**Kick-off: driverless pavement sweeper**

We sell cleaning machines to contractors who look after campuses, parks and shopping streets. They can't find staff for the daily sweep, so they want a sweeper that does it alone. We plan 100 a year.

**Work.** One pass clears at least 1.2 m of dry paving of dust, leaves and litter, up to a drinks can on its side (66 mm). It sweeps at 5 km/h, follows paving that rises and dips by 15 mm, climbs a 10 % ramp fully loaded, and survives a 25 mm step at full speed. It works two hours on a charge. The depots' chargers give 48 V and 25 A.

**Size.** At most 1.5 m wide, 1.8 m long and 1 m high, so that people see over it. It turns round on a path 3.2 m wide. At most 300 kg empty, for the contractors' vans.

**Litter.** At least 60 litres and 40 kg. One attendant empties it without tools and without lifting the litter. The same person changes worn sweeping parts with a hex key at most.

**Safety.** It stops for people and before a kerb that drops away. Anyone beside it can stop it by hand. No single failed contact may keep the drives powered, and it can't drive off while it charges.

**Surroundings.** It stands in full summer sun and gets caught in showers.

**Cost.** Works cost under 15,000 euros, with tooling spread over the first 200 machines. Suppliers and processes are open.

---

**What the paving asks for**

I plan for 250 kg empty, so 290 kg or 2.85 kN with litter. A 10 % ramp plus 3 % rolling resistance takes 370 N. For bumps I allow three times the resting load at the rear axle. For the 25 mm step I allow 6 kN on the front hub, an estimate to be tested.

**Brushes lift the litter, air only takes the dust**

Suction alone would need about 40 m/s in a 100 mm hose. That is 0.31 m³/s at some 4 kPa, or 2.5 kW with a half-efficient fan. A driven roller takes about 0.75 kW. Over two hours the difference is 3.5 kWh, a second battery as large as the one below, and the cost aim rules it out. So two disc brushes feed a crosswise roller, and a 145 W fan draws dust through a filter.

The roller throws litter over its top into a rear hopper. A front hopper 540 mm wide couldn't roll out between the discs, whose bristle circles leave 363 mm.

**Turning on a 3.2 m path**

One steered front wheel and two driven rear wheels always stand firmly without suspension. With an 820 mm wheelbase and 75° of steering, the turning centre lies 820/tan 75° = 220 mm from the middle of the axle. The outer brush then sweeps a 2.8 m circle. At 45° it would need 3.6 m.

The price is a wheel on the centreline, which runs over litter lying there before the roller reaches it. A can there meets the wheel first, so a deflector must lead it aside.

Turning the wheel on the spot takes about 0.8 × 1230 N × 0.02 m = 20 N m, with half the empty weight on it. A 200 W servo with a 40:1 gearbox and a 2.8:1 belt gives 45 N m. The 35 mm stem runs in two taper roller bearings. Under the 6 kN knock it sees 6000 × 140 / 4209 = 200 MPa at its shoulder, before the notch effect, so it is S355; fatigue at that notch has yet to be worked out.

**Drive**

A bought 800 W axle with differential, encoder and spring brake gives 32 N m at each wheel, or 64 / 0.15 = 427 N. That covers the ramp. An axle bought whole costs less than two hub drives with their own drivers and brakes.

**Brushes that lie on the ground by themselves**

A brush fixed in height would lose the ground in every dip. Each brush therefore hangs on a pivot, and a push rod sets only how low it may go. The rod's pin works in a slot or fork with 12° of free movement. Working in the middle of it, the roller follows 20 mm up and down.

A disc's rod gives 750 N × 0.11 m = 82 N m. Arm and broom, about 8.4 kg, need at most 27 N m, and a spring takes some of that. The 90 W disc motors give 6 N m. Even 40 N on the ground, at friction 0.5 and 0.25 m radius, takes 5 N m.

Each motor plate has a 4° bend, so the broom sweeps with its outer front arc and its back runs clear. The plate yields at 627 mm³ × 355 MPa = 223 N m, against 49 N m when the rod presses the broom down.

The 590 mm roller runs at 600 rpm from a 700 W motor through a 4.4:1 belt, with 9.5 N m. The motor rides on the roller's rocker, so the belt keeps its length.

**Letting a can in and keeping dust in**

The chin clears the ground by 80 mm. A motor-driven flap opens the chamber to about 110 mm, and the way into the hopper is 104 mm high. Rubber skirts end 2 mm above the ground.

**Emptying 40 kg without lifting**

The hopper runs out on four stud rollers. Ramps lower it 44 mm on to its own wheels and flat floor, and a tall handle walks it away. Two index plungers hold it in the machine.

It is rotationally moulded in 4 mm HDPE, about 4 kg for the shell; 1.5 mm steel would weigh some 13 kg. Steel plates spread the load of the rear rollers into its wall.

**Frame and skin for 100 a year**

The mass limit leaves room for steel, so the frame is laser-cut S235, mostly 3 to 5 mm, located by tabs in slots and welded. An aluminium frame would cost more and save kilograms that nobody asked for. The steering beam and brush arms are S355.

I put an injection tool for the 1.4 m hood at 100,000 euros, or 500 a machine over 200. Hood, nose and side panels are therefore vacuum-formed ABS, which asks for draft and an even wall. The pod covers need inner bosses and are small, so they are injection-moulded in an aluminium tool.

In the sun, ABS outgrows the hood's aluminium edging by about 690 × 67e-6 × 40 = 1.8 mm at each end. The 3 mm elastic bead between them shears by 1.8 / 3 = 60 %; whether that lasts is to be tested.

**Energy and stopping**

Roller and discs at full torque draw about 970 W, travel against the roller's push 300 W, fan 145 W and electronics 60 W. A 48 V, 75 Ah pack holds 3.6 kWh, which gives 2.4 hours. It is lithium iron phosphate, 38 kg; lead would weigh about 100 kg and break the mass limit.

Two contactors in series cut all drives, and the safety relay reads back both. It listens to two roof buttons, the lidar's protective field, two sensors that see the ground 1 m ahead of the front wheel, and switches on hopper, hatch and hood. A relay keeps the charging socket dead until a charger is plugged in, then opens the stop circuit.

**Cables and hoses**

Leads run on the deck beside the battery and drop through grommets. The roller motor's lead follows the rocker's shaft and the hood's leads follow its hinge, so movement twists them. There are no hoses; a closed duct carries the exhaust air.

**Order of assembly and service**

The welded frame takes the rear axle, then steering, flap and roller gear, brush arms, electronics, filter and fan, panels, hood, and last the brooms and hopper.

For a roller change, thumb screws and a star knob free a hatch, a door and the left rocker arm; no tool is needed. A coded switch in the stop circuit reads a tag on the hatch; without it, the roller could start meanwhile. Three M6 screws hold each disc broom.

**Check against the brief**

- **Swept width:** to be tested. The tips span 1.36 m, and at 1.2 m the bristles need only about 1 mm of bend to touch. To sweep right up to the roller's ends, though, each disc must sink by some 13 mm.
- **Size:** met as drawn, at 1.36 m wide, 1.57 m long over the handle's screws and about 0.85 m high at the beacon, against 1.5, 1.8 and 1 m. Raised brushes swing outward, to 1.40 m wide and 1.60 m long. Bumper and longer hopper have yet to fit into what is left.
- **Mass:** met on the 250 kg estimate against 300, to be weighed with the changes below.
- **Speed:** met, 11.2 rad/s × 0.15 m × 3.6 = 6 km/h against 5.
- **Ramp:** met with the brushes raised, 427 N against 370 N. When it sweeps uphill, the roller pushes back with up to 9.5 / 0.13 = 73 N, which takes the axle past its rated torque; how long it may run so must be worked out, or the brushes must rise.
- **Turning:** met without the bumper, 2.8 m, or 2.9 m with the brushes raised, against 3.2 m. The bumper can add 1.5 − 1.4 = 0.1 m, so 3.0 m is to be checked once its shape is known.
- **Two hours:** 2.4 by calculation, to be tested.
- **Charger:** the socket suits its 25 A; whether it gives the charge relay's pilot signal and suits lithium iron phosphate has to be asked.
- **Litter:** 40 kg isn't shown: four rollers of 600 N bear its 392 N, but creep of the sun-warmed wall at their studs has to be worked out. The hopper holds 68 litres brim-full, but only about half of that lies below the mouth's lower edge, so only some 32 litres are sure and 60 is missed. The hopper must grow toward the tail, where it shares 1.8 − 1.6 = 0.2 m with the bumper; by how much has to be worked out, since its wheels hang 44 mm up and touch at the foot of the ramp if they sit more than 0.044 / 10 % = 0.44 m behind the axle. Even the whole 0.2 m adds only 0.2 × 0.2 × 0.53 m³ = 21 litres below that edge, so at least 7 must heap above it, which is to be tested. Taking it out needs no lifting and no tools; it has no emptying door, so half the litter must be lifted over the mouth's edge: missed. It needs a hand-latched door low down, and tipping it out is to be tested.
- **Brush change:** met, with a hex key for the discs.
- **Uneven paving:** met if crest and dip lie 15 mm apart, as the roller follows 20 mm. After 19 mm of wear the roller can still dip 15 mm, with nothing to spare, and must be changed. If the buyer means 15 mm each way, up to 30 mm, its fork needs more free movement, and its push rod more travel to leave room for wear.
- **Can:** to be tested, once the front wheel has its deflector. It fits under the flap and through the mouth, but the roller passes the front wall at 21 mm, so a can must press some 45 mm into the bristles; if it jams, that gap must grow.
- **Step, sun and showers:** to be tested.
- **People:** stopping distance to be tested. Missed at the sides and tail, since the lidar's field covers only the front, and there is no contact bumper. One round brushes, sides and tail must open the stop circuit, and come away by hand where roller and hopper are taken out; its give sets the speed in turns and in reverse, and has to be worked out within the 1.5 m.
- **Kerb:** to be tested head-on. Missed at a slant, since both sensors look at the middle of the path and a side wheel can reach the edge first. One more ground sensor on each side, in the stop circuit, must see the edge before any wheel reaches it, in turns too; its reach follows from the stopping distance.
- **Stop by hand, failed contact, charging:** met, by the roof buttons at most 0.5 m from either side, two contactors in series and the charge relay's contacts in the stop circuit.
- **Cost:** not costed, to be done before release. Formed panels, the steel frame, the bought axle and sweeping without strong suction serve it.

These weak spots stay open. The brush arms don't give sideways, so a side knock goes into the pivot, guarded only by the pods' sonars; its strength is still to be calculated. A raised brush meets the top of its opening before lift and float are both used up, so the opening must grow. The belt guard passes the side panel by a few millimetres with the roller up and needs more room. Without water, fine dust depends on skirts and filter, to be measured.

**Open points**

The model that follows doesn't have these changes yet.

- Bumper and side ground sensors hold up its release.
- So do the longer hopper, its door, the front wheel's deflector, and more room for the raised brushes and the belt guard.

design.py (build123d, millimetres) builds the pieces and their assembly, and ends with product, the parts list, where each made piece names the folder of its shop programs. Its other words: bodies: what moves as one, the first standing still; joins: how the copies of a body hold; joints: a tree, each at 0 in the pose drawn; stops: copies that meet at the end of a range; loops: pins that close a linkage; couples: gears, screws, belts and cables; rolls: how it runs on the floor; springs: their two ends; cables: drawn only; order: each copy with the way it comes from, and how far; show: about six seconds of the product at work; along: threaded on before the wire is fixed; carries: the load of its use; yearly: how many are made in a year; spec: the ratings, loads, sizes and flows of such a product; drives: what moves each axis; tools: tool points with their payload; tolerances: datums, sizes and fits that matter, by piece. Part 1 of 6:

FILE: design.py
"""Driverless pavement sweeper: two disc brushes, an overthrow roller, a rear hopper and a filtered fan on three wheels."""

import math
from functools import cache

from build123d import *


# ---------------------------------------------------------------- sizes of the shell
WALL = 3  # formed panels
BOND, HOOD_BOND = 0.1, 3  # glue lines; the hood's is thick and elastic, since hood and edging grow unlike in the sun
SEAM = 3  # between two panels
RIM_Y, RIM_Z, RIM_SLOPE = -160, 352, 16  # the hood's rim is a plane that rises from the nose
RIM = Plane((0, RIM_Y, RIM_Z), (1, 0, 0), Vector(0, 0, 1).rotate(Axis.X, RIM_SLOPE))
RIM_ARCS = [(350, 28), (155, 48), (900, 14), (0, 670), (1500, 10), (120, 68), (734, 12)]  # half the edging: radius and angle, or a straight
EDGING_H, EDGING_T = 16, 3
EDGING_SECTION = [(0, 0), (0, 6), (3.5, 12), (9, 16), (28, 16), (28, 13), (10, 13), (5.5, 10), (3, 5), (3, 0)]  # inward, up
HOOD_SEAL = [(0.5, 0), (0.5, -4), (8, -4), (8, 5), (3, 5), (3, 0)]  # foam under the edging, as sold; the panels squeeze it by a quarter
# Half the hood's inner face, in the rim's plane. Each row: place along the rim, height of the ridge, degrees at which the skin falls from it,
# the shoulder (x, height, how far it lies behind the row, width of its blend), and two control points (x, height) of the flank
HOOD_CAGE = [
    (-25, -14, 4, (168, -35, 0, 30), (201, -73), (207, -87)),
    (5, 13, 5, (171, -12, 0, 26), (198, -43), (203, -58)),
    (55, 50, 8, (173, 17, 0, 20), (194, -5), (199, -21)),
    (140, 102, 11, (216, 48, 0, 18), (232, 25), (236, -5)),
    (270, 162, 12, (238, 92, 0, 26), (249, 45), (255, -9)),
    (430, 215, 12, (246, 145, 10, 22), (254, 66), (260, -12)),
    (570, 246, 12, (247, 184, 40, 16), (255, 90), (260, -16)),
    (660, 259, 12, (240, 205, 80, 12), (255, 120), (260, -18)),
    (720, 265, 12, (212, 222, 108, 10), (256, 145), (260, -20)),
    (752, 268, 12, (196, 229, 114, 9), (256, 150), (260, -20)),
    (764, 269, 6, (193, 230, 114, 9), (256, 150), (260, -20)),
    (776, 265, 6, (193, 226, 114, 9), (256, 148), (260, -20)),
    (850, 242, 4, (194, 212, 80, 9), (255, 138), (259, -19)),
    (1020, 179, 1, (196, 169, 20, 9), (252, 106), (260, -17)),
    (1170, 119, 0, (196, 116, 0, 10), (240, 68), (254, -13)),
    (1290, 72, 0, (190, 62, 0, 16), (222, 38), (246, -6)),
    (1355, 52, 0, (165, 34, 0, 16), (186, 24), (226, -5)),
    (1390, 19, 0, (165, -10, 0, 20), (186, -31), (236, -54)),
    (1412, -31, 0, (165, -43, 0, 24), (187, -74), (244, -93)),
]
VISOR = [(0, 469), (91, 499), (161, 529), (194, 568), (205, 622), (198, 690), (179, 782), (164, 845)]  # half the window, in the rim's plane, up to its top corner
VISOR_TOP = [(82, 790), (0, 754)]  # on from there, along the brow
VISOR_R, GLAZING_GAP = 10, 0.8  # the window's corners; sealant round the visor and the light strips
LINER_T, LINER_BOND, LINER_ENDS, LINER_FOOT, LINER_LAND = 2, 0.3, (395, 864), 118, 12  # behind the hood's openings; the land carries the visor
STRIP_PATH = [(88, 429), (157, 453), (195, 481), (219, 529), (228, 598), (226, 680), (215, 748)]  # middle line of a light strip
TAPE, TAPE_SLOT = (10, 1.5), 11  # LED tape behind it, in a slot of the liner
STRIP_W = 22
# Visor and strips are sanded flat where their backs touch these planes, and stand there to be trimmed
VISOR_SEAT, STRIP_SEATS = Plane(Rot(10, 0, 0)).offset(87.2), {side: Plane(Rot(10, side * 14.5, 0)).offset(130.3) for side in (-1, 1)}
# Half the nose's inner face: control points (x, y, z) from the ridge out to one side, level by level
NOSE_CAGE = [
    [(0, -182, 55), (45, -172, 55), (130, -152, 55), (215, -118, 55), (268, -70, 55), (284, -20, 55), (290, 30, 55)],
    [(0, -190, 120), (45, -180, 120), (132, -160, 120), (220, -124, 120), (274, -72, 120), (292, -10, 120), (298, 50, 120)],
    [(0, -198, 200), (45, -188, 200), (135, -167, 200), (225, -130, 200), (280, -72, 200), (302, 8, 200), (308, 76, 200)],
    [(0, -201, 245), (45, -191, 245), (137, -170, 245), (228, -132, 245), (283, -70, 245), (307, 20, 245), (313, 90, 245)],
    [(0, -202, 266), (45, -193, 266), (138, -172, 266), (228, -133, 266), (285, -66, 266), (310, 28, 266), (311, 100, 266)],
    [(0, -190, 284), (45, -182, 284), (135, -163, 285), (216, -124, 288), (266, -52, 293), (288, 44, 299), (290, 120, 305)],
    [(0, -168, 325), (42, -163, 325), (128, -144, 327), (204, -100, 333), (252, -22, 348), (271, 80, 368), (273, 160, 385)],
    [(0, -146, 372), (40, -142, 372), (123, -125, 376), (201, -81, 390), (249, 2, 416), (264, 114, 448), (267, 200, 475)],
]
NOSE_BEVEL, BEVEL_TURN, BEVEL_LEAN = (218, -132, 243), 59, 7  # a flat on each lower corner: a point of it, degrees outward, degrees downward
NOSE_SEAM = Plane((0, 5, 255), (1, 0, 0), Vector(0, -1, 0).rotate(Axis.X, -31))  # its back edge, square to the draw
CHIN = [(0, -249), (93, -239), (175, -220), (215, -200)]  # half its lower edge, seen along the draw
WINDOW_W, WINDOW_H, WINDOW_AT, WINDOW_R = 212, 112, -81, 30  # for the lidar, seen along the draw
POCKET_W, POCKET_Z, POCKET_TOP, POCKET_Y, POCKET_LAP = 218, 206, 331, -72, 9
DROP_AT, DROP_TILT, DROP_BOSS = (75, 292), 20, (30, 16)  # two range sensors see the ground 1 m before the front wheel: x and z, degrees down
NOSE_PAD = [(178, 440), (204, 440), (204, 420), (226, 398), (280, 398), (280, 365), (215, 365), (178, 402)]
NOSE_PAD_Y, NOSE_PAD_W = 53, 24
CHIN_PAD, CHIN_PAD_Z, CHIN_SCREW_X = (144, 24), 132, 50
SONAR_PITCH, SONAR_D, SONAR_NOSE, SONAR_POD_Z, SONAR_BACK = 24, 20, (97, 184), 232, (185, 500)  # the rear pair
ROOF_HOLE = 22.5  # for 22 mm panel devices
STOP_BUTTONS, BEACON, ANTENNA = [(-143, 1030), (-76, 1030)], (0, 1050), (0, 900)  # x, and along the rim
# A side panel's inner face: y, x and top of the upright flank, crest (x, z), foot of the mudguard (x, z), x under the rim
SIDE_CAGE = [
    (-20, 250, 230, (249, 270), (246, 320), 240),
    (70, 260, 240, (259, 290), (258, 340), 256),
    (135, 265, 240, (264, 290), (264, 340), 263),
    (165, 290, 245, (286, 305), (269, 342), 267),
    (200, 336, 240, (332, 330), (274, 362), 271),
    (240, 356, 230, (340, 356), (277, 392), 274),
    (310, 377, 220, (343, 402), (280, 436), 276),
    (420, 407, 220, (344, 450), (282, 480), 277),
    (530, 407, 230, (338, 486), (283, 514), 277),
    (650, 407, 245, (333, 522), (283, 548), 277),
    (790, 407, 260, (317, 560), (283, 586), 277),
    (930, 407, 260, (314, 548), (283, 590), 275),
    (1040, 402, 255, (318, 495), (290, 555), 262),
    (1110, 394, 250, (324, 455), (298, 520), 243),
    (1160, 384, 245, (322, 440), (296, 505), 196),
]
SIDE_X, SIDE_DRAW, SIDE_INNER = 410, 3, 240  # outer face of the flank; tilt of the draw; the open side's x at the ground
SILL, TAIL_Z, SEAM_Y = 66, 235, 1135
ARM_NOTCH = (138, 218, 332, 252)  # from y, to y, top, and the foot of the tongue before it
ARCH_R = 175
HATCH, HATCH_STEP, HATCH_GAP = (395, 760, 266), 184, 3  # in the left flank, for changing the roller: from y, to y, top
BACK_Y, BACK_KNEE, BACK_SLOPE = 1288, 440, 19  # the rear cover's inner face, upright and then leaning forward
BACK_DRAW = Plane((0, SEAM_Y + SEAM, 0), (-1, 0, 0), (0, 1, 0))
BACK_TOP = [(0, 734), (150, 732), (185, 726), (235, 711)]  # its upper edge
BACK_MOUTH, BACK_WINDOW = (610, 440), (196, 176, 578)  # for the hopper: width, top; for the screen: width, height, middle

# ---------------------------------------------------------------- sizes of the disc brushes
DISC_X, DISC_D, DISC_TUFTS, BROOM_D, BROOM_Z, BROOM_T = 438, 500, 72, 232, 122, 14
DISC_TILT, TILT_Y, BROOM_TIPS = 4, 82, 23.7  # the motor plate is bent down so far, there: the broom sweeps with its outer front arc, and its back runs clear
PLATE_D, PLATE_Z, PLATE_RIM, PLATE_TOP = 250, 126, 142, 148
POD_D, POD_Z, POD_TOP = 160, 175, 295
ARM_ANGLE, ARM_COVER_W, ARM_COVER_L, ARM_COVER_FALL = 38, 72, 248, 6
ARM_L, ARM_Z, ARM_TOP, ARM_GAP, ARM_TONGUE = 330, 215, 251, 53.6, 190  # pivot, top, between the cheeks, end of the motor plate under the floor
ARM_TAIL, ARM_ANCHOR_Z = (440, 218), 398  # the push rod's pins
ARM_LIFT, ARM_DROP = 12.8, 13  # degrees at the ends of the rod's stroke: 73 mm up, and down nose first as the bristles bend and wear
FLOAT, FLOAT_SLOT = 12, 8.4  # degrees that a brush can rise off the pin that lifts it: 69 mm at a disc, 40 at the roller
ARM_SPRING, SPRING, LUG_H, LUG_HOLE = (180, 275), (2.5, 22, 23), 10, 6  # its lugs, along the arm and up the post; wire, outside, coils
ARM_CHEEK = (88, 22, 200)  # where the cheeks start behind the motor, their height there, and where they are full
POD_DRAFT, POD_END_DRAFT = 1, 3  # degrees
POD_BOSSES, POD_BOSS_D, POD_STANDOFF = [(x, y) for x in (-60, 60) for y in (-30, 30)], 9, 100
DISC_MOTOR_PCD, DISC_PILOT, DISC_SHAFT, DISC_SHAFT_Z = 84, 40, 16, 135
DISC_HUB_D, DISC_HUB_FLANGE, DISC_HUB_PCD, DISC_HUB_Z, DISC_HUB_TOP = 36, 80, 60, 134, 170

# ---------------------------------------------------------------- sizes of the frame, all
THIN, SHEET, GAUGE, PLATE, THICK, STOUT, SLAB = 1.9, 2.66, 3.04, 4.76, 6.35, 7.94, 12.7  # stock sheet and plate
S355_BEND = {GAUGE: 2, THICK: 2.25}  # inner radius of a square bend in S355, in thicknesses
ARM_FLOOR = POD_Z + STOUT  # top of a disc motor's plate
FRAME_X, DECK_Z = 300, 440  # side plates' inner faces, deck's underside
FRAME_OUT, DECK_TOP = FRAME_X + PLATE, DECK_Z + GAUGE
SIDE_PLATE = [(335, 120), (390, 45), (1120, 45), (1175, 180), (1272, 212), (1272, 300), (1150, DECK_Z), (405, DECK_Z), (335, 385)]
SIDE_WINDOW, LASHING_HOLE, LASHING_D = (980, 345, 260, 110), (1108, 100), 30
TAB, TAB_PLAY, TAB_SHORT = 24, 0.2, 0.5  # tabs in slots locate the plates for welding
SIDE_TABS, BEAM_TABS, WEB_TABS, BULKHEAD_TAB, GUIDE_TABS = (500, 1080), (260, 490), (450, 800), 1220, (860, 1130)
DECK = [(205, 40), (205, 175), (222, 195), (266, 235), (266, 370), (FRAME_OUT, 405), (FRAME_OUT, 1150), (190, 1260)]
DECK_GROMMETS = [(-200, 212), (200, 212), (262, 570)]
BEAM_X, BEAM_Z, BEAM_FROM, BEAM_TO = 100, 335, -65, 520  # the channel that carries the steering
NOSE_CARRIER, TOW_HOLE = [(-134, 105), (-134, 160), (-119, 160), (-62, 192), (-62, 375), (30, 375), (30, 335), (-40, 150), (-100, 105)], (-88, 146)
CROSS_Y, TUBE_W, TUBE_H, TUBE_T = 425, 50.8, 25.4, 3
POST_L, POST_Z, ANCHOR_TUBE, ANCHOR_FOOT = 38.1, 197, 28.575, 387  # pivot post: along the arm, lower end; the push rods' anchors
CHAMBER_BACK_Y, SHELF_Z, SHELF_TO = 775, 244, 950
ROOF_FOOT, ROOF_KNEE, ROOF_BENDS = 143, 232, [(610, 355), (690, 395)]  # the chamber's front wall and roof; it ends level with the top of the mouth
WEB_X, WEB_FROM, WEB_TO, WEB_LIP = 222, 325, 960, 257  # upper side webs
WEB_SCREW_X, WEB_SCREW_YS, WEB_WINDOW, WINDOW_SILL = 241, (385, 560, 740, 920), (560, 690), 14  # the window is the cables' way out
MAGNET_AT, MAGNET_POST, HOOD_MAGNET, STRIKE_T = (248, 345), 10, (16, 4.5), 1.5  # the hood's rests
LATCH_AT, LATCH, LATCH_BOLT, LATCH_SCREWS, CATCH_S = (31, -15), (26, 54, 24), 10, (17, 27), 23  # the hood's lock, along and above the rim; its bolt's side and travel
STANDOFFS, HATCH_STANDOFFS = {-1: [(770, 208)], 1: [(742, 115), (742, 185)]}, [(525, 88), (742, 115), (742, 185)]
PANEL_STAY, PANEL_STAY_W, PANEL_SPACER = (368, 150), 24, 3  # holds the left panel before the hatch
HATCH_TAG, TAG_DISC, SENSOR_STAY_X, SENSOR_STAY = (430, 100), (16, 5), -382, (30, 22, 16)  # the hatch's switch and its tag; the stay's width, and its reach behind and before the switch's axis
DOOR_W, DOOR_TOP, DOOR_R, DOOR_GAP = 268, 265, 60, 0.6  # the roller leaves through the left side plate
DOOR_TAB_PITCH = 24
CLINCH = {4: (5.4, 7.9, 2), 5: (6.4, 8.7, 2), 6: (8.7, 11, 4)}  # self-clinching nuts: hole, body, height
BULKHEAD_X, BULKHEAD_GAP, BULKHEAD_Z = 150, 5, (470, 685)
BACK_SCREWS = [(x, z) for z in (500, 650) for x in (-118, 118)]
BACK_MOTIF = dict(screen=(-32, 535), socket=(62, 554), key=(62, 513))
SCREEN_SIZE, SCREEN_HOLES, VENT, VENT_PITCH, VENT_COUNT = (116, 76), (104, 60), (164, 11), 14, 5

# ---------------------------------------------------------------- sizes of the running gear, all
AXLE_Y, WHEEL_D, WHEEL_W, TRACK = 950, 300, 80, 700
AXLE_TUBE, AXLE_PAD_X, AXLE_PAD_Z, AXLE_BOLT_Y, HALF_SHAFT = 46, 265, 178, 42, 20
END_WASHER, PANEL_WASHER = 4, 1  # thicknesses
HUB_X, HUB_L, HUB_D, HUB_FLANGE, HUB_FACE, HUB_PCD, WHEEL_DISC_T = 308, 45, 44, 110, 340, 85, 6
STEER_Y, STEER_RANGE, FRONT_D, FRONT_W, FRONT_HUB, FRONT_AXLE = 130, 75, 200, 50, 60, 20
FORK_GAP, FORK_Z, FORK_L = 62, 211, 72
STEM_D, STEM_SHOULDER, STEM_FILLET, STEM_TOP, STEM_THREAD, STEM_KEY_Z, STEM_KEY = 35, 240, 0.8, 394, 383, 362, (10, 8, 25)
HOLDER_D, HOLDER_TOP, HOLDER_SPIGOT, ENCODER_H = 12.7, 413.5, 10, 28  # the encoder's magnet stands clear of the steel stem
HEAD_Z, HEAD_TOP, HEAD_D, HEAD_FLANGE, HEAD_PCD, HEAD_UPPER = 230.5, 343, 76, 118, 98, 324
TAPER_OD, TAPER_T, TAPER_C = 62, 18, 14  # bearing 32007
STEM_COLLAR, STEM_SEAL_W = 45, 8  # shaft seal 45 x 62 x 8
HTD = {5: (0.57, 1.17), 8: (0.69, 1.9)}  # belts by pitch: from the pitch line to the land, and to the back
PULLEY_HUB, PULLEY_FLANGE = 8, 1.5
STEER_TEETH, STEER_PITCH, STEER_BELT, STEER_BELT_W, STEER_BELT_Z = (20, 56), 8, 600, 30, 367
SERVO_SQUARE, SERVO_PCD, SERVO_PILOT, SERVO_SHAFT = 90, 100, 80, 20
DECK_HOLE, LID_TO, LID_SCREWS, BEAM_NOSE = 150, 215, (80, 62), 40  # a lid over the steering belt carries the encoder
TENSION = 3  # slots that tension a belt

# ---------------------------------------------------------------- sizes of the sweeping gear, all
ROLLER, ROLLER_D, ROLLER_L, ROLLER_ROWS, CORE_D, CORE_BORE = (620, 131), 260, 590, 10, 70, 60
SHAFT_BAR, SPINDLE_BAR, ROLLER_SHAFT = 22.225, 25.4, 20  # 7/8 and 1 inch bright bar, with turned journals
ROLLER_HUB_X, ROLLER_HUB_L, ROLLER_PIN_X, ROLLER_PIN = ROLLER_L / 2 + 0.5, 40, 280, 8  # the pin's ends drive the core by its slots
ROCKER, ROCKER_X, ROCKER_SHAFT, ROCKER_FLATS = (430, 195), 306.76, 20, 14.9
ROCKER_LIFT, ROCKER_DROP, ROCKER_FOOT = 14.5, 11, 31  # degrees: 49 mm up, and 35 mm down as the bristles wear; the arms' ends stay above the skirts
LIFT_X, LIFT_Y, LIFT_PUSH, LIFT_GAP, LIFT_HUB = -251, 342, 45, 20.6, 40  # the roller's push rod; radius of the pin in the tail's fork; between the links
ROCKER_OUT, ROCKER_BROACH, TAIL_BORE = ROCKER_X + THICK, (ROCKER_SHAFT, 15), 22.25
ROLLER_TEETH, ROLLER_PITCH, ROLLER_BELT, ROLLER_BELT_W, ROLLER_BELT_X, MOTOR_ANGLE = (18, 80), 5, 800, 25, 341, 54
MOTOR_SQUARE, MOTOR_BOLTS, MOTOR_PILOT, MOTOR_SHAFT = 86, 69.6, 73, 14  # NEMA 34 face
HOUSING_D, HOUSING_FLANGE, HOUSING_PCD, BEARING_OD, BEARING_W, BEARING_RIB = 52, 80, 66, 42, 12, 3  # two bearings 6004 carry each spindle
BEARING_X, PRESS, LIGHT_PRESS = 307, 0.03, 0.01  # interference of the adjustable taper bearings' cups, and of both rings of a ball bearing (K7, k5)
BEARING_END = BEARING_X + 2 * BEARING_W + BEARING_RIB
ROLLER_END, ROLLER_KEY_X, ROLLER_KEY = ROLLER_BELT_X + 14.5, 345, (6, 6, 18)
GUARD_R, GUARD_RIM, GUARD_POST, GUARD_POSTS = (22, 70), 316, 45, (75, 180)  # the belt's guard round motor and roller pulley; its standoffs, from the motor
GUARD_END = 165  # degrees from the belt's run: the wall at the motor's end faces the side panel's slope when the roller is up
ROD_IN, ROD_STROKE, ROD_EYE = 155, 50, 20  # the arms' push rods: pin to pin, stroke, eye
ROLLER_ROD_IN, ROLLER_ROD_STROKE = 163, 40  # the roller's: its end switches trip before the rocker reaches the ends of its slots
FLAP, FLAP_RANGE, FLAP_X, FLAP_WEB_Y, FLAP_CRANK, FLAP_MOTOR = (449, 140), 90, 290.3, 466, (-8, -34), (378, 245)  # open, its lip is 116 mm up
FLAP_FOOT, FLAP_HOLE_Z, FLAP_SKIRT_TOP = 97, 118, 156  # all its steel is higher than the chin; the skirt laps the wall on the brush's side
CRANK_HUB, CRANK_FLAT, CRANK_SCREW = 10, 3, (4, 6)  # radius; the motor shaft's flat from its axis; the set screw on that flat
FLAP_MOTOR_HOLES = [(a, b) for a in (-15, 15) for b in (-13, 35)]
RUBBER, SKIRT_Z, STRAP_W = 4, 2, 20
CROSS_SKIRT, CROSS_STRAP, CROSS_HOLES, CROSS_HOLE_Z = (596, 98), 572, (-270, -90, 90, 270), 75
SIDE_SKIRT, SIDE_SKIRT_Y, SIDE_HOLES, SIDE_HOLE_Z = (330, 61), 620, (-146, -66, 66, 146), 53
HOPPER_X, HOPPER_WALL, HOPPER_R, HOPPER_OUT = 270, 4, 20, 480  # the moulding may be 1 % off: nothing stands nearer to its sides than 9 mm
HOPPER = [(785, 252), (1035, 252), (1045, 44), (1130, 44), (1280, 85), (1280, 434), (785, 434)]  # taken out, it stands on its wheels and the flat of its floor
HOPPER_GROOVES, GROOVE_W, GROOVE_DEPTH = [(910, 343, 120), (1090, 260, 280)], 44, 7  # y, z, length
HOPPER_MOUTH, MOUTH_LAP, HOPPER_LOCK, HOPPER_AXLE = (490, 112, 343), 4, (1135, 170), (1240, 106.5)
HANDLE_X, HANDLE_Z, HANDLE_R, HANDLE_TUBE, HANDLE_SPACER, HANDLE_SCREWS = 125, (180, 728), 60, (22.225, 1.6), 20, (200, 380)
HOPPER_WHEEL, HOPPER_SENSOR = (125, 32, 38, 12.7), (835, 330)  # wheel: diameter, tread, hub, bore
PLUNGER_L, PLUNGER_HEAD, PLUNGER_TRAVEL, LOCK_COLLAR = 7, 40, 25, 20  # an index plunger M16 x 1.5 on each side, and its bush in the hopper
SEAL_W, MOUTH_SEAL, TOP_SEAL = 15, 15, 9  # foam strips as sold; the hopper squeezes each by a third
GUIDE_X, GUIDE_Z, GUIDE_FROM, GUIDE_RAMP, RAMP_ANGLE = 279, 272, 790, (1172, 1268), 25  # the ramp sets the hopper down on its wheels
RUNNER_YS, RUNNER, RUNNER_X = (815, 1160), (32, 15), 281  # its four rollers: diameter and width, inner face of the front ones
RUNNER_PLATE_W, RUNNER_PLATE_PITCH = 30, 115  # the steel plates under the rear ones: width, and from the stud to the screw above it
FILTER_Y, FILTER, FILTER_OPEN, PLEATS, PLEAT_H = 1000, (340, 300, 52), (300, 250), 40, 49
COMB, COMB_TEETH, COMB_WINDOW, SHAKER_Y = (144, 246), (3, 8), (96, 120, 45), -62  # the comb's notches: width, depth
BUFFERS, BUFFER = [(x, y) for x in (-55, 55) for y in (-113, 113)], (15, 20)
COVER, COVER_TOP, COVER_POSTS, FOOT = (326, 260), 566, [(x, y) for x in (-175.5, 175.5) for y in (-100, 100)], 24
FAN_Y, FAN_D, FAN_INLET, FAN_PCD, FAN_HOOD, FAN_TOP, FAN_NECK = 1014, 190, 130, 58, (206, 232), 662, 26
DUCT, DUCT_Z, DUCT_SEAL = (177.8, 76.2), 615, (8, 6)  # leads the exhaust from the fan to the vents; its foam collar, as sold and squeezed
FAN_OUTLET = [size - 2 * TUBE_T - 4 for size in DUCT]

# ---------------------------------------------------------------- sizes of the hood's hinges and the electrics, all
HINGE_S, HINGE_H, HINGE_X, HOOD_OPEN = 1418, 4, BULKHEAD_X + 1, 48.8
BOW_S, BOW_W, BOW_H, BOW_X = 1040, 25.4, 12.7, 252
GAS_ARM, GAS_POST, GAS_ANGLE, GAS_X, GAS_L, GAS_STROKE = 255, 75, 25, 136.5, 245, 80
BATTERY, BATTERY_Y, STRAP_X, STRAP_T = (400, 270, 220), 530, 60, 3.42
BATTERY_PAD, PAD_FITTED, BATTERY_STOP = 10, 7, (60, 12.7)  # foam under the strap, as sold and squeezed; bars welded round the pack
CAMERA_Y, CAMERA_Z = 438, 752
STRAP_TOP = DECK_TOP + BATTERY[2] + PAD_FITTED + STRAP_T
TRAY, TRAY_Y, TRAY_MOUNTS, MOUNT_H = (370, 240), 210, [(x, y) for x in (-168, 168) for y in (105, 315)], 15
TRAY_TOP = DECK_TOP + MOUNT_H + GAUGE
BOARD, BOARD_AT, BOARD_HOLES, BOARD_T, BOARD_LIFT = (160, 100), (100, 243), [(x, y) for x in (-75, 75) for y in (-45, 45)], 1.6, 10
BOARD_R, BOARD_COVER, BOARD_COVER_T, BOARD_ROOM = 3, 14, 2, 2  # the cover's top above the board, its wall, and the room round the board
POWER_OPENING, CAN_OPENING, SIGNAL_OPENING = (17, 12), (13.2, 9), (11.5, 9)  # in the cover, for the plugs JST VHR-4N, XHP-4 and XHP-3
BOARD_SOCKETS = {  # keyed, upright: power along the rear edge, signals along the front
    **{name: (x, 39) for name, x in zip(("24 V", "shaker", "flap", "roller rod", "left rod", "right rod", "lights"), range(-60, 61, 20))},
    **{name: (x, -41) for name, x in zip(("CAN", "encoder", "sonar 1", "sonar 2", "sonar 5", "sonar 6", "sonar 3", "sonar 4", "fan", "stop"), range(-63, 64, 14))},
    "12 V": (-68, -8),
}
LIDAR_Y, LIDAR_Z, LIDAR_D, LIDAR_H, LIDAR_PCD, LIDAR_DOWEL = -130, POCKET_Z - WALL - 1.5, 74, 72, 56, 4  # it stands on steel and doesn't touch the nose
MODULES = {  # length, width, height, place; on the tray, the deck, a web or the battery's strap
    "Computer": (160, 130, 55, Pos(-70, 255, TRAY_TOP)),
    "Steering driver": (100, 70, 30, Pos(95, 145, TRAY_TOP)),
    "Brush driver": (100, 70, 30, Pos(-100, 145, TRAY_TOP)),
    "Inertial unit": (56, 30, 16, Pos(0, 112, TRAY_TOP)),
    "Converter 12 V": (70, 40, 22, Pos(0, 160, TRAY_TOP)),
    "Traction driver": (140, 100, 45, Pos(-110, 758, DECK_TOP)),
    "Contactor-1": (84, 52, 68, Pos(-10, 758, DECK_TOP) * Rot(0, 0, 90)),
    "Contactor-2": (84, 52, 68, Pos(48, 758, DECK_TOP) * Rot(0, 0, 90)),
    "Precharge unit": (70, 26, 24, Pos(75, 824, DECK_TOP)),
    "Sensor hub": (70, 30, 20, Pos(140, 62, DECK_TOP)),
    "Fuse holder": (100, 28, 30, Pos(0, 616, STRAP_TOP)),
    "Charge relay": (100, 44, 34, Pos(0, 565, STRAP_TOP)),
    "Isolator": (90, 54, 52, Pos(110, 758, DECK_TOP) * Rot(0, 0, 90)),
    "Safety relay": (110, 30, 50, Pos(165, 758, DECK_TOP) * Rot(0, 0, 90)),
    "Converter 24 V": (130, 70, 30, Plane((-WEB_X, 775, 548), (0, 1, 0), (1, 0, 0)).location),
    "Roller driver": (130, 70, 30, Plane((WEB_X, 775, 548), (0, 1, 0), (-1, 0, 0)).location),
}


# ---------------------------------------------------------------- curves and skins
def knots(count):
    return [0] * 3 + [k / (count - 3) for k in range(count - 2)] + [1] * 3


def blend(points, t):
    """The point at t (0 to 1) on the cubic B-spline with these control points."""
    u, k = knots(len(points)), min(int(t * (len(points) - 3)), len(points) - 4)
    p = [Vector(q) for q in points[k:k + 4]]
    for r in (1, 2, 3):
        p = [a + (b - a) * ((t - u[k + r + i]) / (u[k + 4 + i] - u[k + r + i])) for i, (a, b) in enumerate(zip(p, p[1:]))]
    return p[0]


def skin(cage):
    """A grid of (point, outward normal) on the smooth face that a control cage spans; z is the draw."""
    along, across, tiny = 4 * (len(cage) - 3), 5 * (len(cage[0]) - 3), 1e-4
    grid = []
    for i in range(along + 1):
        row, ahead = ([blend(line, i / along + step) for line in zip(*cage)] for step in (0, tiny))
        spots = [(blend(row, k / across), blend(ahead, k / across), blend(row, k / across + tiny)) for k in range(across + 1)]
        grid.append([(p, (u - p).cross(v - p).normalized()) for p, u, v in spots])
    way = math.copysign(1, grid[along // 2][across // 2][1].Z)
    return [[(p, n * way) for p, n in row] for row in grid]


def ridged(cage):
    """The skin of half a panel, mitred to its mirror image at x = 0."""
    return [[(p, Vector(0, n.Y, n.Z) / (1 - n.X**2)), *rest] for (p, n), *rest in skin(cage)]


def skin_faces(grid, distance):
    face = Face.make_surface_from_array_of_points([[p + n * distance for p, n in row] for row in grid], tol=0.01, min_deg=3)
    return [face, face.mirror(Plane.YZ)] if all(abs(row[0][0].X) < 1e-6 for row in grid) else [face]


def borders(faces):
    """The edges of a skin, without its ridge."""
    return [edge for face in faces for edge in face.edges() if abs((edge @ 0.3).X) > 0.01]


@cache
def layer(grid_of, start, end):
    """The solid between two distances from a skin, outward positive."""
    one, other = skin_faces(grid_of(), start), skin_faces(grid_of(), end)
    return Solid(Shell([*one, *other, *(Face.make_surface_from_curves(a, b) for a, b in zip(borders(one), borders(other)))])).fix()


def beyond(plane):
    """All that lies in front of a plane."""
    return Solid.make_box(4000, 4000, 2000, plane).translate((plane.x_dir + plane.y_dir) * -2000)


def both_sides(half):
    return [(-x, *rest) for x, *rest in half[:0:-1]] + [tuple(p) for p in half]


def rim_z(y, h=0):
    """Height at y of the plane that lies h above the rim's."""
    return RIM_Z + (y - RIM_Y) * math.tan(math.radians(RIM_SLOPE)) + h / math.cos(math.radians(RIM_SLOPE))


def back_y(z):
    return BACK_Y - max(z - BACK_KNEE, 0) * math.tan(math.radians(BACK_SLOPE))


def hood_cage():
    rows = []
    for s, ridge, fall, (x, h, back, width), *flank in HOOD_CAGE:
        drop = x * math.tan(math.radians(fall))
        top = [Vector(f * x, s + back * f * (1 + f) / 2, ridge - f * drop - f * f * (ridge - drop - h)) for f in (0, 0.25, 0.65)]
        shoulder, side = Vector(x, s + back, h), [Vector(out, s + back, up) for out, up in flank]
        before, after = (shoulder + (p - shoulder).normalized() * width for p in (top[-1], side[0]))
        rows.append([*top, before, shoulder, after, *side])
    return rows


def nose_bevel(side):
    """Its outer face, as the nose is drawn."""
    x, y, z = NOSE_BEVEL
    way = -Y.rotate(Axis.X, BEVEL_LEAN).rotate(Axis.Z, side * BEVEL_TURN)
    return Plane(NOSE_SEAM.location.inverse() * Plane((side * x, y, z), z_dir=way).location)


def side_cage():
    rows = []
    for y, flank, knee, (xc, zc), (xv, zv), top in SIDE_CAGE:
        lean, z = (flank - 250) / 12, rim_z(y, -SEAM - WALL)
        points = [(flank - lean, 10), *((flank, 50 + (knee - 50) * k / 4) for k in range(5)), (xc + lean / 2, zc - 16), (xc - lean / 4, zc + 3),
                  (xv + lean, zv - 3), (xv, zv + 8), (top + 1, z - 13), *((top - inward, z) for inward in (0, 12, 30, 52, 74, 95))]
        rows.append([(x, y, z) for x, z in points])
    return rows


def back_cage():
    """Carries the side panels' section on round the tail."""
    near, far = ([blend(line, t) for line in zip(*side_cage())] for t in (0.98, 0.99))
    levels = [(a, (b - a).X / (b - a).Y) for a, b in zip(near, far)][:11]
    top, taper = levels[-1]
    levels += [(top + Vector(-0.3 * rise, 0, rise), taper) for rise in (13, 24, 36, 50)]
    rows = []
    for start, taper in levels:
        y, z = back_y(start.Z), start.Z
        depth = y - start.Y
        x = start.X + taper * depth * 0.8
        rows.append(both_sides([(0, y, z), (0.4 * x, y, z), (0.66 * x, y, z), (0.8 * x, y, z), (x - depth / 14, y - depth / 6, z), start + Vector(taper, 1, 0) * depth * 0.4, start]))
    return rows


def side_draw(side):
    """The plane on which a side panel is drawn."""
    return Plane((side * SIDE_INNER, 0, 0), (0, side, 0), Vector(side, 0, 0).rotate(Axis.Y, -side * SIDE_DRAW))


def seen_from(plane, cage):
    return [[plane.to_local_coords(Vector(p)) for p in row] for row in cage]


@cache
def hood_skin():
    return ridged(hood_cage())


@cache
def nose_skin():
    return ridged(seen_from(NOSE_SEAM, NOSE_CAGE))


@cache
def side_skin():
    return skin(seen_from(side_draw(1), side_cage()))


@cache
def back_skin():
    return skin(seen_from(BACK_DRAW, back_cage()))


def on_skin(cage, axes, target, outward):
    """The place on a panel's outer face that has these two coordinates; its z points out."""
    if axes[0] == "X" and target[0] < 0:
        cage = [[(-x, y, z) for x, y, z in row] for row in cage]
    point = lambda u, v: blend([blend(line, u) for line in zip(*cage)], v)
    u = v = 0.5
    for _ in range(9):
        p = point(u, v)
        du, dv = (point(u + 1e-4, v) - p) * 1e4, (point(u, v + 1e-4) - p) * 1e4
        (a, b), (c, d), (e, f) = ([getattr(w, axis) for axis in axes] for w in (du, dv, p))
        e, f = target[0] - e, target[1] - f
        u, v = u + max(min((e * d - f * c) / (a * d - b * c), 0.15), -0.15), v + max(min((a * f - b * e) / (a * d - b * c), 0.15), -0.15)
    normal = du.cross(dv if target[0] else X).normalized()
    normal *= math.copysign(1, normal.dot(Vector(outward)))
    return Plane(p + normal * WALL, Vector(1, 0, 0) - normal * normal.X, normal).location


def rim_path():
    """Half the edging's outer edge, from the nose to the tail."""
    with BuildLine() as half:
        end, way = Vector(0, 0), Vector(1, 0)
        for radius, size in RIM_ARCS:
            edge = JernArc(end, way, radius, size) if radius else Line(end, end + way * size)
            end, way = edge @ 1, edge % 1
    return list(half.wire().order_edges())


def window_outline(inset=0):
    p = [Vector(q) for q in both_sides(VISOR[:2]) + VISOR[2:] + both_sides(VISOR_TOP[::-1])[::-1]]
    lefts = [Z.cross(b - a).normalized() for a, b in zip(p, p[1:])]
    half = [tuple(c + (a + b) * (inset / (1 + a.dot(b))))[:2] for c, a, b in zip(p[1:], lefts, lefts[1:])]
    lower, upper = half[:len(VISOR)], half[len(VISOR) - 1:]
    with BuildSketch() as outline:
        with BuildLine():
            for side in SIDES:
                for run in (lower, upper):
                    q = [Vector(side * x, s) for x, s in run]
                    Spline(q, tangents=((q[1] - q[0]).normalized(), (q[-1] - q[-2]).normalized()))
        make_face()
        fillet(outline.vertices(), VISOR_R - min(inset, GLAZING_GAP))
    return outline.sketch


def strip_outline(side, grow=0):
    with BuildSketch() as outline:
        with BuildLine(mode=Mode.PRIVATE) as middle:
            Spline([(side * x, s) for x, s in STRIP_PATH])
        SlotArc(middle.edge(), STRIP_W + 2 * grow)
    return outline.sketch


# ---------------------------------------------------------------- small helpers
X, Y, Z = Vector(1, 0, 0), Vector(0, 1, 0), Vector(0, 0, 1)
SIDES = (-1, 1)
UP = (Align.CENTER, Align.CENTER, Align.MIN)
FLIP = Rot(180, 0, 0)


def at(x, y, z, way=Z):
    """A place whose z points that way."""
    return Plane((x, y, z), Y if abs(way.X) > 0.99 else X, way).location


def pointing(place):
    return place.z_axis.direction


def ring(diameter, count, start=0):
    return [Rot(0, 0, start + 360 * k / count) * Pos(diameter / 2, 0, 0) for k in range(count)]


def holes(places, diameter, depth=12, frame=Location()):
    """Holes in the piece being built, down from each place; frame is where that piece lies."""
    with Locations(*[frame.inverse() * place * Pos(0, 0, -depth) for place in places]):
        Cylinder(diameter / 2, depth + 1, align=UP, mode=Mode.SUBTRACT)


def rod(diameter, z0, z1, x=0, y=0, mode=Mode.ADD):
    with Locations((x, y, z0)):
        Cylinder(diameter / 2, z1 - z0, align=UP, mode=mode)


def block(x0, x1, y0, y1, z0, z1, mode=Mode.ADD):
    with Locations((x0, y0, z0)):
        Box(x1 - x0, y1 - y0, z1 - z0, align=Align.MIN, mode=mode)


def outline(points, radius=0):
    with BuildSketch() as shape:
        area = sum(a[0] * b[1] - a[1] * b[0] for a, b in zip(points, [*points[1:], points[0]]))
        Polygon(*(points if area > 0 else points[::-1]), align=None)
        if radius:
            fillet(shape.vertices(), radius)
    return shape.sketch


def mirrored(half):
    return list(half) + [(-x, y) for x, y in half[::-1]]


def bent(points, thickness, inside=1.25):
    """Section of bent sheet: points run along one face, the metal lies to their left; inside: the inner radius, in thicknesses."""
    p = [Vector(q) for q in points]
    lefts = [Z.cross(b - a).normalized() for a, b in zip(p, p[1:])]
    q = [c + (a + b) * (thickness / (1 + a.dot(b))) for c, a, b in zip(p, lefts[:1] + lefts, lefts + lefts[-1:])]
    with BuildSketch() as section:
        add(outline([(v.X, v.Y) for v in p + q[::-1]]))
        for k in range(1, len(p) - 1):
            inner, outer = (q[k], p[k]) if lefts[k - 1].cross(lefts[k]).Z > 0 else (p[k], q[k])
            for corner, radius in ((inner, inside * thickness), (outer, (inside + 1) * thickness)):
                fillet(section.vertices().sort_by_distance(corner)[0], radius)
    return section.sketch


def lever(a, radius_a, b, radius_b):
    """Two round ends and their tangents."""
    a, b = Vector(a), Vector(b)
    way, turn = (b - a).normalized(), math.degrees(math.acos((radius_a - radius_b) / (b - a).length))
    sides = [way.rotate(Axis.Z, t) for t in (turn, -turn)]
    with BuildSketch() as shape:
        with BuildLine():
            ThreePointArc(a + sides[0] * radius_a, a - way * radius_a, a + sides[1] * radius_a)
            Line(a + sides[1] * radius_a, b + sides[1] * radius_b)
            ThreePointArc(b + sides[1] * radius_b, b + way * radius_b, b + sides[0] * radius_b)
            Line(b + sides[0] * radius_b, a + sides[0] * radius_a)
        make_face()
    return shape.sketch


def lathed(profile):
    """Turns (radius, z) points about z, in the piece being built."""
    revolve(Plane.XZ * outline(profile), Axis.Z)


def keyway(diameter, width, depth, z0, z1):
    """In a hub, toward +x."""
    block(0, diameter / 2 + depth, -width / 2, width / 2, z0, z1, Mode.SUBTRACT)


def key_seat(diameter, width, depth, length, z):
    """In a shaft, toward +x."""
    extrude(Plane((diameter / 2 - depth, 0, z), Z, X) * slot(length, width), amount=depth + 1, mode=Mode.SUBTRACT)


def slot(length, width):
    with BuildSketch() as shape:
        SlotOverall(length, width)
    return shape.sketch


def tabs(x0, x1, ys, z0, z1, cut=False):
    """Tabs along y on the piece being built, or the slots that take them."""
    play = TAB_PLAY * cut
    for y in ys:
        block(min(x0, x1) - play, max(x0, x1) + play, y - TAB / 2 - play, y + TAB / 2 + play, z0 - play, z1 + play, Mode.SUBTRACT if cut else Mode.ADD)


def swung(point, centre, angle):
    """A (y, z) point turned about x."""
    v = (Vector(point) - Vector(centre)).rotate(Axis.Z, angle) + Vector(centre)
    return (v.X, v.Y)


def pitch_radius(teeth, pitch):
    return teeth * pitch / math.tau


def belt_span(teeth, pitch, length):
    """Centre distance at which a belt of this pitch length lies taut."""
    (r1, r2), span = (pitch_radius(count, pitch) for count in teeth), length / 3
    for _ in range(30):
        lean = math.asin((r2 - r1) / span)
        span += (length - 2 * span * math.cos(lean) - math.pi * (r1 + r2) - 2 * lean * (r2 - r1)) / 2
    return span


# ---------------------------------------------------------------- where things lie
DISC = {s: Pos(s * DISC_X, 0, 0) * Rot(0, 0, s * ARM_ANGLE) for s in SIDES}  # y runs from the disc's axis to the arm's pivot
TILTED = Pos(0, TILT_Y, POD_Z) * Rot(DISC_TILT, 0, 0) * Pos(0, -TILT_Y, -POD_Z)
POD = {s: DISC[s] * TILTED for s in SIDES}  # z is the broom's axis
ARM_PIVOT = {s: DISC[s] * at(0, ARM_L, ARM_Z, X) for s in SIDES}
ARM_ROD = {s: DISC[s] * Plane((0, ARM_TAIL[0], ARM_ANCHOR_Z), Y, -Z).location for s in SIDES}
ARM_ROD_OUT, ROLLER_ROD_OUT = (ARM_ANCHOR_Z - ARM_TAIL[1] - shut for shut in (ROD_IN, ROLLER_ROD_IN))
SPRING_LUGS = [Plane((0, ARM_SPRING[0], ARM_FLOOR + GAUGE), Y, X).location, Plane((0, ARM_L - POST_L / 2, ARM_SPRING[1]), Z, X).location]
SPRING_ENDS = [(lug * Pos(0, LUG_H)).position for lug in SPRING_LUGS]
POST_FACE = (DISC[1] * Pos(-TUBE_W / 2, ARM_L, 0)).position
STEER, SERVO_Y = Pos(0, STEER_Y, 0), STEER_Y - belt_span(STEER_TEETH, STEER_PITCH, STEER_BELT)
SERVO = Pos(0, SERVO_Y, BEAM_Z) * Rot(0, 0, 90)
MOTOR = swung((ROLLER[0] - belt_span(ROLLER_TEETH, ROLLER_PITCH, ROLLER_BELT), ROLLER[1]), ROLLER, -MOTOR_ANGLE)
BELT_WAY = (Vector(0, *ROLLER) - Vector(0, *MOTOR)).normalized()
ON_MOTOR = Plane((0, *MOTOR), BELT_WAY, X).location  # z along the shaft
ROLLER_ENDS = [Plane((0, *ROLLER), Y * s, X * s).location for s in SIDES]  # z outward, y up
ROLLER_ROD = Plane((LIFT_X, LIFT_Y, ARM_ANCHOR_Z), -Y, -Z).location
LIFT_PIN = (LIFT_Y, ARM_TAIL[1])  # all three push rods hang alike
LIFT_WAY = (Vector(LIFT_PIN) - Vector(ROCKER)).normalized()
PUSH_PIN = tuple(Vector(ROCKER) + LIFT_WAY * LIFT_PUSH)[:2]
TAIL_DOWEL = Plane((LIFT_X, *ROCKER), X, Vector(0, LIFT_WAY.Y, -LIFT_WAY.X)).location
FLAP_PINS = [(y + FLAP_CRANK[0], z + FLAP_CRANK[1]) for y, z in (FLAP, FLAP_MOTOR)]
HALF_AXLE = {s: at(0, AXLE_Y, WHEEL_D / 2, X * s) for s in SIDES}  # z outward
on_rim = lambda x, s, h: RIM.from_local_coords((x, s, h))
HINGE = tuple(on_rim(0, HINGE_S, HINGE_H))[1:]
GAS_PIN = tuple(on_rim(0, HINGE_S - GAS_ARM, HINGE_H))[1:]
GAS_FOOT = swung(tuple(on_rim(0, HINGE_S - GAS_POST, HINGE_H))[1:], HINGE, GAS_ANGLE)
GAS = {s: Plane((s * GAS_X, *GAS_FOOT), X, Vector(0, *GAS_PIN) - Vector(0, *GAS_FOOT)).location for s in SIDES}
GAS_SHUT = math.dist(GAS_PIN, GAS_FOOT)
BACK_WAY = Y.rotate(Axis.X, BACK_SLOPE)
on_back = lambda x, z, out: at(x, back_y(z), z, BACK_WAY) * Pos(0, 0, out)  # out: from the rear cover's inner face
on_web = lambda x, y, h: at(x, y, rim_z(y, h), RIM.z_dir)
ROOF = {p: RIM.location * on_skin(hood_cage(), "XY", p, Z) for p in (*STOP_BUTTONS, BEACON, ANTENNA)}
NOSE_SONARS = [on_skin(NOSE_CAGE, "XZ", (s * SONAR_NOSE[0], SONAR_NOSE[1]), -Y) for s in SIDES]
BACK_SONARS = [on_skin(back_cage(), "XZ", (s * SONAR_BACK[0], SONAR_BACK[1]), Y) for s in SIDES]
POD_SONAR = at(0, -POD_D / 2, SONAR_POD_Z, -Y)
SONARS = NOSE_SONARS + BACK_SONARS + [POD[s] * POD_SONAR for s in SIDES]
capsules = lambda places: [p * Pos(s * SONAR_PITCH / 2, 0, 0) for p in places for s in SIDES]
ON_FILTER = Pos(0, FILTER_Y, DECK_TOP + FILTER[2])
ON_COMB = Pos(0, FILTER_Y, COVER_TOP - THIN - BUFFER[1])
SHAKER = ON_COMB * Pos(0, SHAKER_Y, -GAUGE) * FLIP
AXLE_GROMMET, SHAKER_GROMMET = at(-FRAME_OUT, 800, 222, -X), Pos(-143, FILTER_Y - 40, COVER_TOP)
BATTERY_TOP = DECK_TOP + BATTERY[2]
LID_GROMMET = STEER * Pos(14, -54, DECK_TOP + GAUGE)
MAGNET_SEATS = [on_web(s * MAGNET_AT[0], MAGNET_AT[1], -SEAM) for s in SIDES]
GUARD_IN = ROCKER_OUT + GUARD_POST
DOOR_TAB = at(-FRAME_OUT, ROLLER[0], DOOR_TOP, -X) * Rot(0, 0, 90)  # x runs down
on_left = lambda p: Plane(p.position - X * 2 * p.position.X, Z, pointing(p) - X * 2 * pointing(p).X).location
STAY_SEAT, TAG_SEAT = [on_left(on_skin(side_cage(), "YZ", spot, X)) for spot in (PANEL_STAY, HATCH_TAG)]
HATCH_SENSOR = at(SENSOR_STAY_X, *HATCH_TAG, -X)
HOOD_LATCH = RIM.location * Pos(0, *LATCH_AT)
LIDAR = Pos(0, LIDAR_Y, LIDAR_Z)
LIDAR_DOWELS = [LIDAR * p for p in ring(LIDAR_PCD, 2)]
DROP_SENSORS = [at(s * DROP_AT[0], POCKET_Y + WALL / 2, DROP_AT[1], -Y.rotate(Axis.X, DROP_TILT)) for s in SIDES]
RUNNER_SEATS = [at(s * HOPPER_X, y, GUIDE_Z + RUNNER[0] / 2, X * s) for s in SIDES for y in RUNNER_YS]
RUNNER_WASHERS, RUNNER_PLATES = RUNNER_SEATS[::2], [Plane(p.position, Z, pointing(p)).location for p in RUNNER_SEATS[1::2]]  # front; rear, with x up
PLATE_SEATS = [p * Pos(RUNNER_PLATE_PITCH, 0) for p in RUNNER_PLATES]
RUNNERS = [p * Pos(0, 0, base - END_WASHER) for p, base in zip(RUNNER_SEATS, 2 * (END_WASHER, PLATE))]
HANDLE_Y = HOPPER[-2][0] + HANDLE_SPACER + HANDLE_TUBE[0] / 2
DUCT_Y = FAN_Y + FAN_HOOD[1] / 2 + DUCT_SEAL[1]
CAMERA = at(0, CAMERA_Y, CAMERA_Z, -Y)
CROSS_SKIRTS = [Plane((0, y, 0), -X, Y).location for y in (FLAP_WEB_Y + SHEET, CHAMBER_BACK_Y + SHEET)]
CROSS_STRAPS = [skirt * Pos(0, z, RUBBER) for skirt, z in zip(CROSS_SKIRTS, (FLAP_HOLE_Z, CROSS_HOLE_Z))]
SIDE_SKIRTS = [Plane((s * FRAME_OUT, SIDE_SKIRT_Y, 0), Y * s, X * s).location for s in SIDES]


def module_feet(name):
    length, width, _, place = MODULES[name]
    return [place * Pos(a * (length / 2 - 6), b * (width / 2 - 9), 3) for a in SIDES for b in (SIDES if width >= 100 else (0,))]


disc_motor_screws = [Pos(0, 0, POD_Z) * p * FLIP for p in ring(DISC_MOTOR_PCD, 4, 45)]
pod_screws = [at(x, y, POD_Z, -Z) for x, y in POD_BOSSES]
broom_screws = [Pos(0, 0, BROOM_Z) * p * FLIP for p in ring(DISC_HUB_PCD, 3, 60)]
wheel_bolts = [Pos(0, 0, HUB_FACE + WHEEL_DISC_T) * p for p in ring(HUB_PCD, 4, 45)]
head_screws = [Pos(0, 0, BEAM_Z + THICK) * p for p in ring(HEAD_PCD, 4, 45)]
housing_screws = [Pos(0, 0, ROCKER_OUT + 6) * p for p in ring(HOUSING_PCD, 3, 90)]
on_discs = lambda places: [DISC[s] * p for s in SIDES for p in places]
on_pods = lambda places: [POD[s] * p for s in SIDES for p in places]
flap_skirt_screws, rear_skirt_screws = ([strap * Pos(x, 0, SHEET) for x in CROSS_HOLES] for strap in CROSS_STRAPS)
side_skirt_screws = [skirt * Pos(x, SIDE_HOLE_Z, RUBBER + SHEET) for skirt in SIDE_SKIRTS for x in SIDE_HOLES]
SCREWS = {  # standard, thread, length, places; all that go into metal take threadlocker, unless sold with a locking patch
    "Axle bolt": ("ISO4762", 10, 30, [at(s * AXLE_PAD_X, AXLE_Y + k * AXLE_BOLT_Y, AXLE_PAD_Z - 15, -Z) for s in SIDES for k in SIDES]),

    "Hub screw": ("ISO4762", 8, 20, [HALF_AXLE[s] * Pos(0, 0, HUB_X + HUB_L + END_WASHER) for s in SIDES]),
    "Wheel bolt": ("ISO4762", 8, 16, [HALF_AXLE[s] * p for s in SIDES for p in wheel_bolts]),
    "Front axle": ("ISO4762", 12, 90, [at(FORK_GAP / 2 + THICK, STEER_Y, FRONT_D / 2, X)]),
    "Head screw": ("ISO4762", 8, 16, [STEER * p for p in head_screws]),
    "Servo screw": ("ISO4762", 6, 16, [SERVO * Pos(0, 0, THICK) * p for p in ring(SERVO_PCD, 4, 45)]),
    "Encoder screw": ("ISO4762", 4, 8, [STEER * Pos(s * 12, 0, DECK_TOP + GAUGE) for s in SIDES]),
    "Lid screw": ("ISO4762", 5, 10, [STEER * Pos(a * LID_SCREWS[0], b * LID_SCREWS[1], DECK_TOP + GAUGE) for a in SIDES for b in SIDES]),
    "Rocker knob": ("DIN6336", 8, 20, [at(-ROCKER_OUT - END_WASHER, *ROCKER, -X)]),
    "Rocker screw": ("ISO4762", 8, 20, [at(ROCKER_OUT + END_WASHER, *ROCKER, X)]),
    "Housing screw": ("ISO4762", 6, 12, [end * p for end in ROLLER_ENDS for p in housing_screws]),
    "Motor screw": ("ISO4762", 6, 16, [at(ROCKER_OUT, MOTOR[0] + a * MOTOR_BOLTS / 2, MOTOR[1] + b * MOTOR_BOLTS / 2, X) for a in SIDES for b in SIDES]),
    "Roller end screw": ("ISO4762", 8, 20, [at(-BEARING_END - END_WASHER, *ROLLER, -X), at(ROLLER_END + 0.5 + END_WASHER, *ROLLER, X)]),
    "Guard screw": ("ISO7380", 5, 8, [ON_MOTOR * Pos(along, 0, GUARD_IN + THIN) for along in GUARD_POSTS]),
    "Door screw": ("ISO7380", 5, 8, [DOOR_TAB * Pos(DOOR_TAB_PITCH / 2, 0, SHEET)]),
    "Door thumb screw": ("DIN464", 5, 12, [DOOR_TAB * Pos(-DOOR_TAB_PITCH / 2, 0, SHEET), side_skirt_screws[0], side_skirt_screws[3]]),
    "Hatch screw": ("DIN464", 5, 12, [at(-SIDE_X, y, z, -X) for y, z in HATCH_STANDOFFS]),
    "Flap motor screw": ("ISO7380", 4, 10, [at(-FRAME_X, FLAP_MOTOR[0] + a, FLAP_MOTOR[1] + b, X) for a, b in FLAP_MOTOR_HOLES]),
    "Flap skirt screw": ("ISO7380", 5, 12, flap_skirt_screws),
    "Rear skirt screw": ("ISO7380", 5, 12, rear_skirt_screws),
    "Side skirt screw": ("ISO7380", 5, 12, side_skirt_screws[1:3] + side_skirt_screws[4:]),
    "Disc motor screw": ("ISO4762", 6, 16, on_pods(disc_motor_screws)),
    "Pod screw": ("ISO4762", 4, 14, on_pods(pod_screws)),
    "Disc hub screw": ("ISO4762", 8, 20, on_pods([at(0, 0, DISC_HUB_Z - END_WASHER, -Z)])),
    "Broom screw": ("ISO4762", 6, 35, on_pods(broom_screws)),
    "Shaker frame screw": ("ISO4762", 4, 8, [ON_COMB * Pos(x, y, -GAUGE) * FLIP for x, y in BUFFERS]),
    "Buffer screw": ("ISO7380", 4, 6, [Pos(x, FILTER_Y + y, COVER_TOP) for x, y in BUFFERS]),
    "Shaker screw": ("ISO4762", 5, 10, [SHAKER * Pos(0, s * 36, 4) for s in SIDES]),
    "Filter cover screw": ("DIN464", 5, 10, [ON_FILTER * Pos(x, y, THIN) for x, y in COVER_POSTS]),
    "Fan screw": ("ISO4762", 4, 8, [Pos(0, FAN_Y, FAN_TOP) * p for p in ring(FAN_PCD, 4, 45)]),
    "Fan hood screw": ("ISO4762", 4, 6, [Pos(s * (FAN_HOOD[0] / 2 + FOOT - 8), FAN_Y + y, COVER_TOP + THIN) for s in SIDES for y in (-90, 90)]),
    "Strap screw": ("ISO4762", 6, 12, [Pos(x, BATTERY_Y + s * (BATTERY[1] / 2 + FOOT - 4), DECK_TOP + STRAP_T) for s in SIDES for x in (-40, 40)]),
    "Camera bracket screw": ("ISO4762", 5, 10, [Pos(s * 14, CAMERA_Y + 24, STRAP_TOP + GAUGE) for s in SIDES]),
    "Camera screw": ("ISO4762", 4, 8, [CAMERA * Pos(s * 14, 0, -GAUGE) * FLIP for s in SIDES]),
    "Tray screw": ("ISO4762", 6, 10, [Pos(x, y, TRAY_TOP) for x, y in TRAY_MOUNTS]),
    "Board screw": ("ISO4762", 3, 20, [Pos(BOARD_AT[0] + x, BOARD_AT[1] + y, TRAY_TOP + BOARD_LIFT + BOARD_T + BOARD_COVER) for x, y in BOARD_HOLES]),
    "Module screw": ("ISO4762", 4, 10, [p for name in MODULES for p in module_feet(name)]),
    "Screen screw": ("ISO4762", 4, 8, [on_back(*BACK_MOTIF["screen"], -BULKHEAD_GAP - GAUGE) * Pos(a * SCREEN_HOLES[0] / 2, b * SCREEN_HOLES[1] / 2, 0) * FLIP for a in SIDES for b in SIDES]),
    "Flange screw": ("ISO7380", 5, 10, [on_web(s * WEB_SCREW_X, y, -SEAM) for s in SIDES for y in WEB_SCREW_YS]),
    "Flank screw": ("ISO7380", 5, 10, [at(s * SIDE_X, y, z, X * s) for s in SIDES for y, z in STANDOFFS[s]]),
    "Stay screw": ("ISO7380", 5, 12, [STAY_SEAT]),
    "Rear cover screw": ("ISO7380", 5, 16, [on_back(x, z, WALL) for x, z in BACK_SCREWS]),
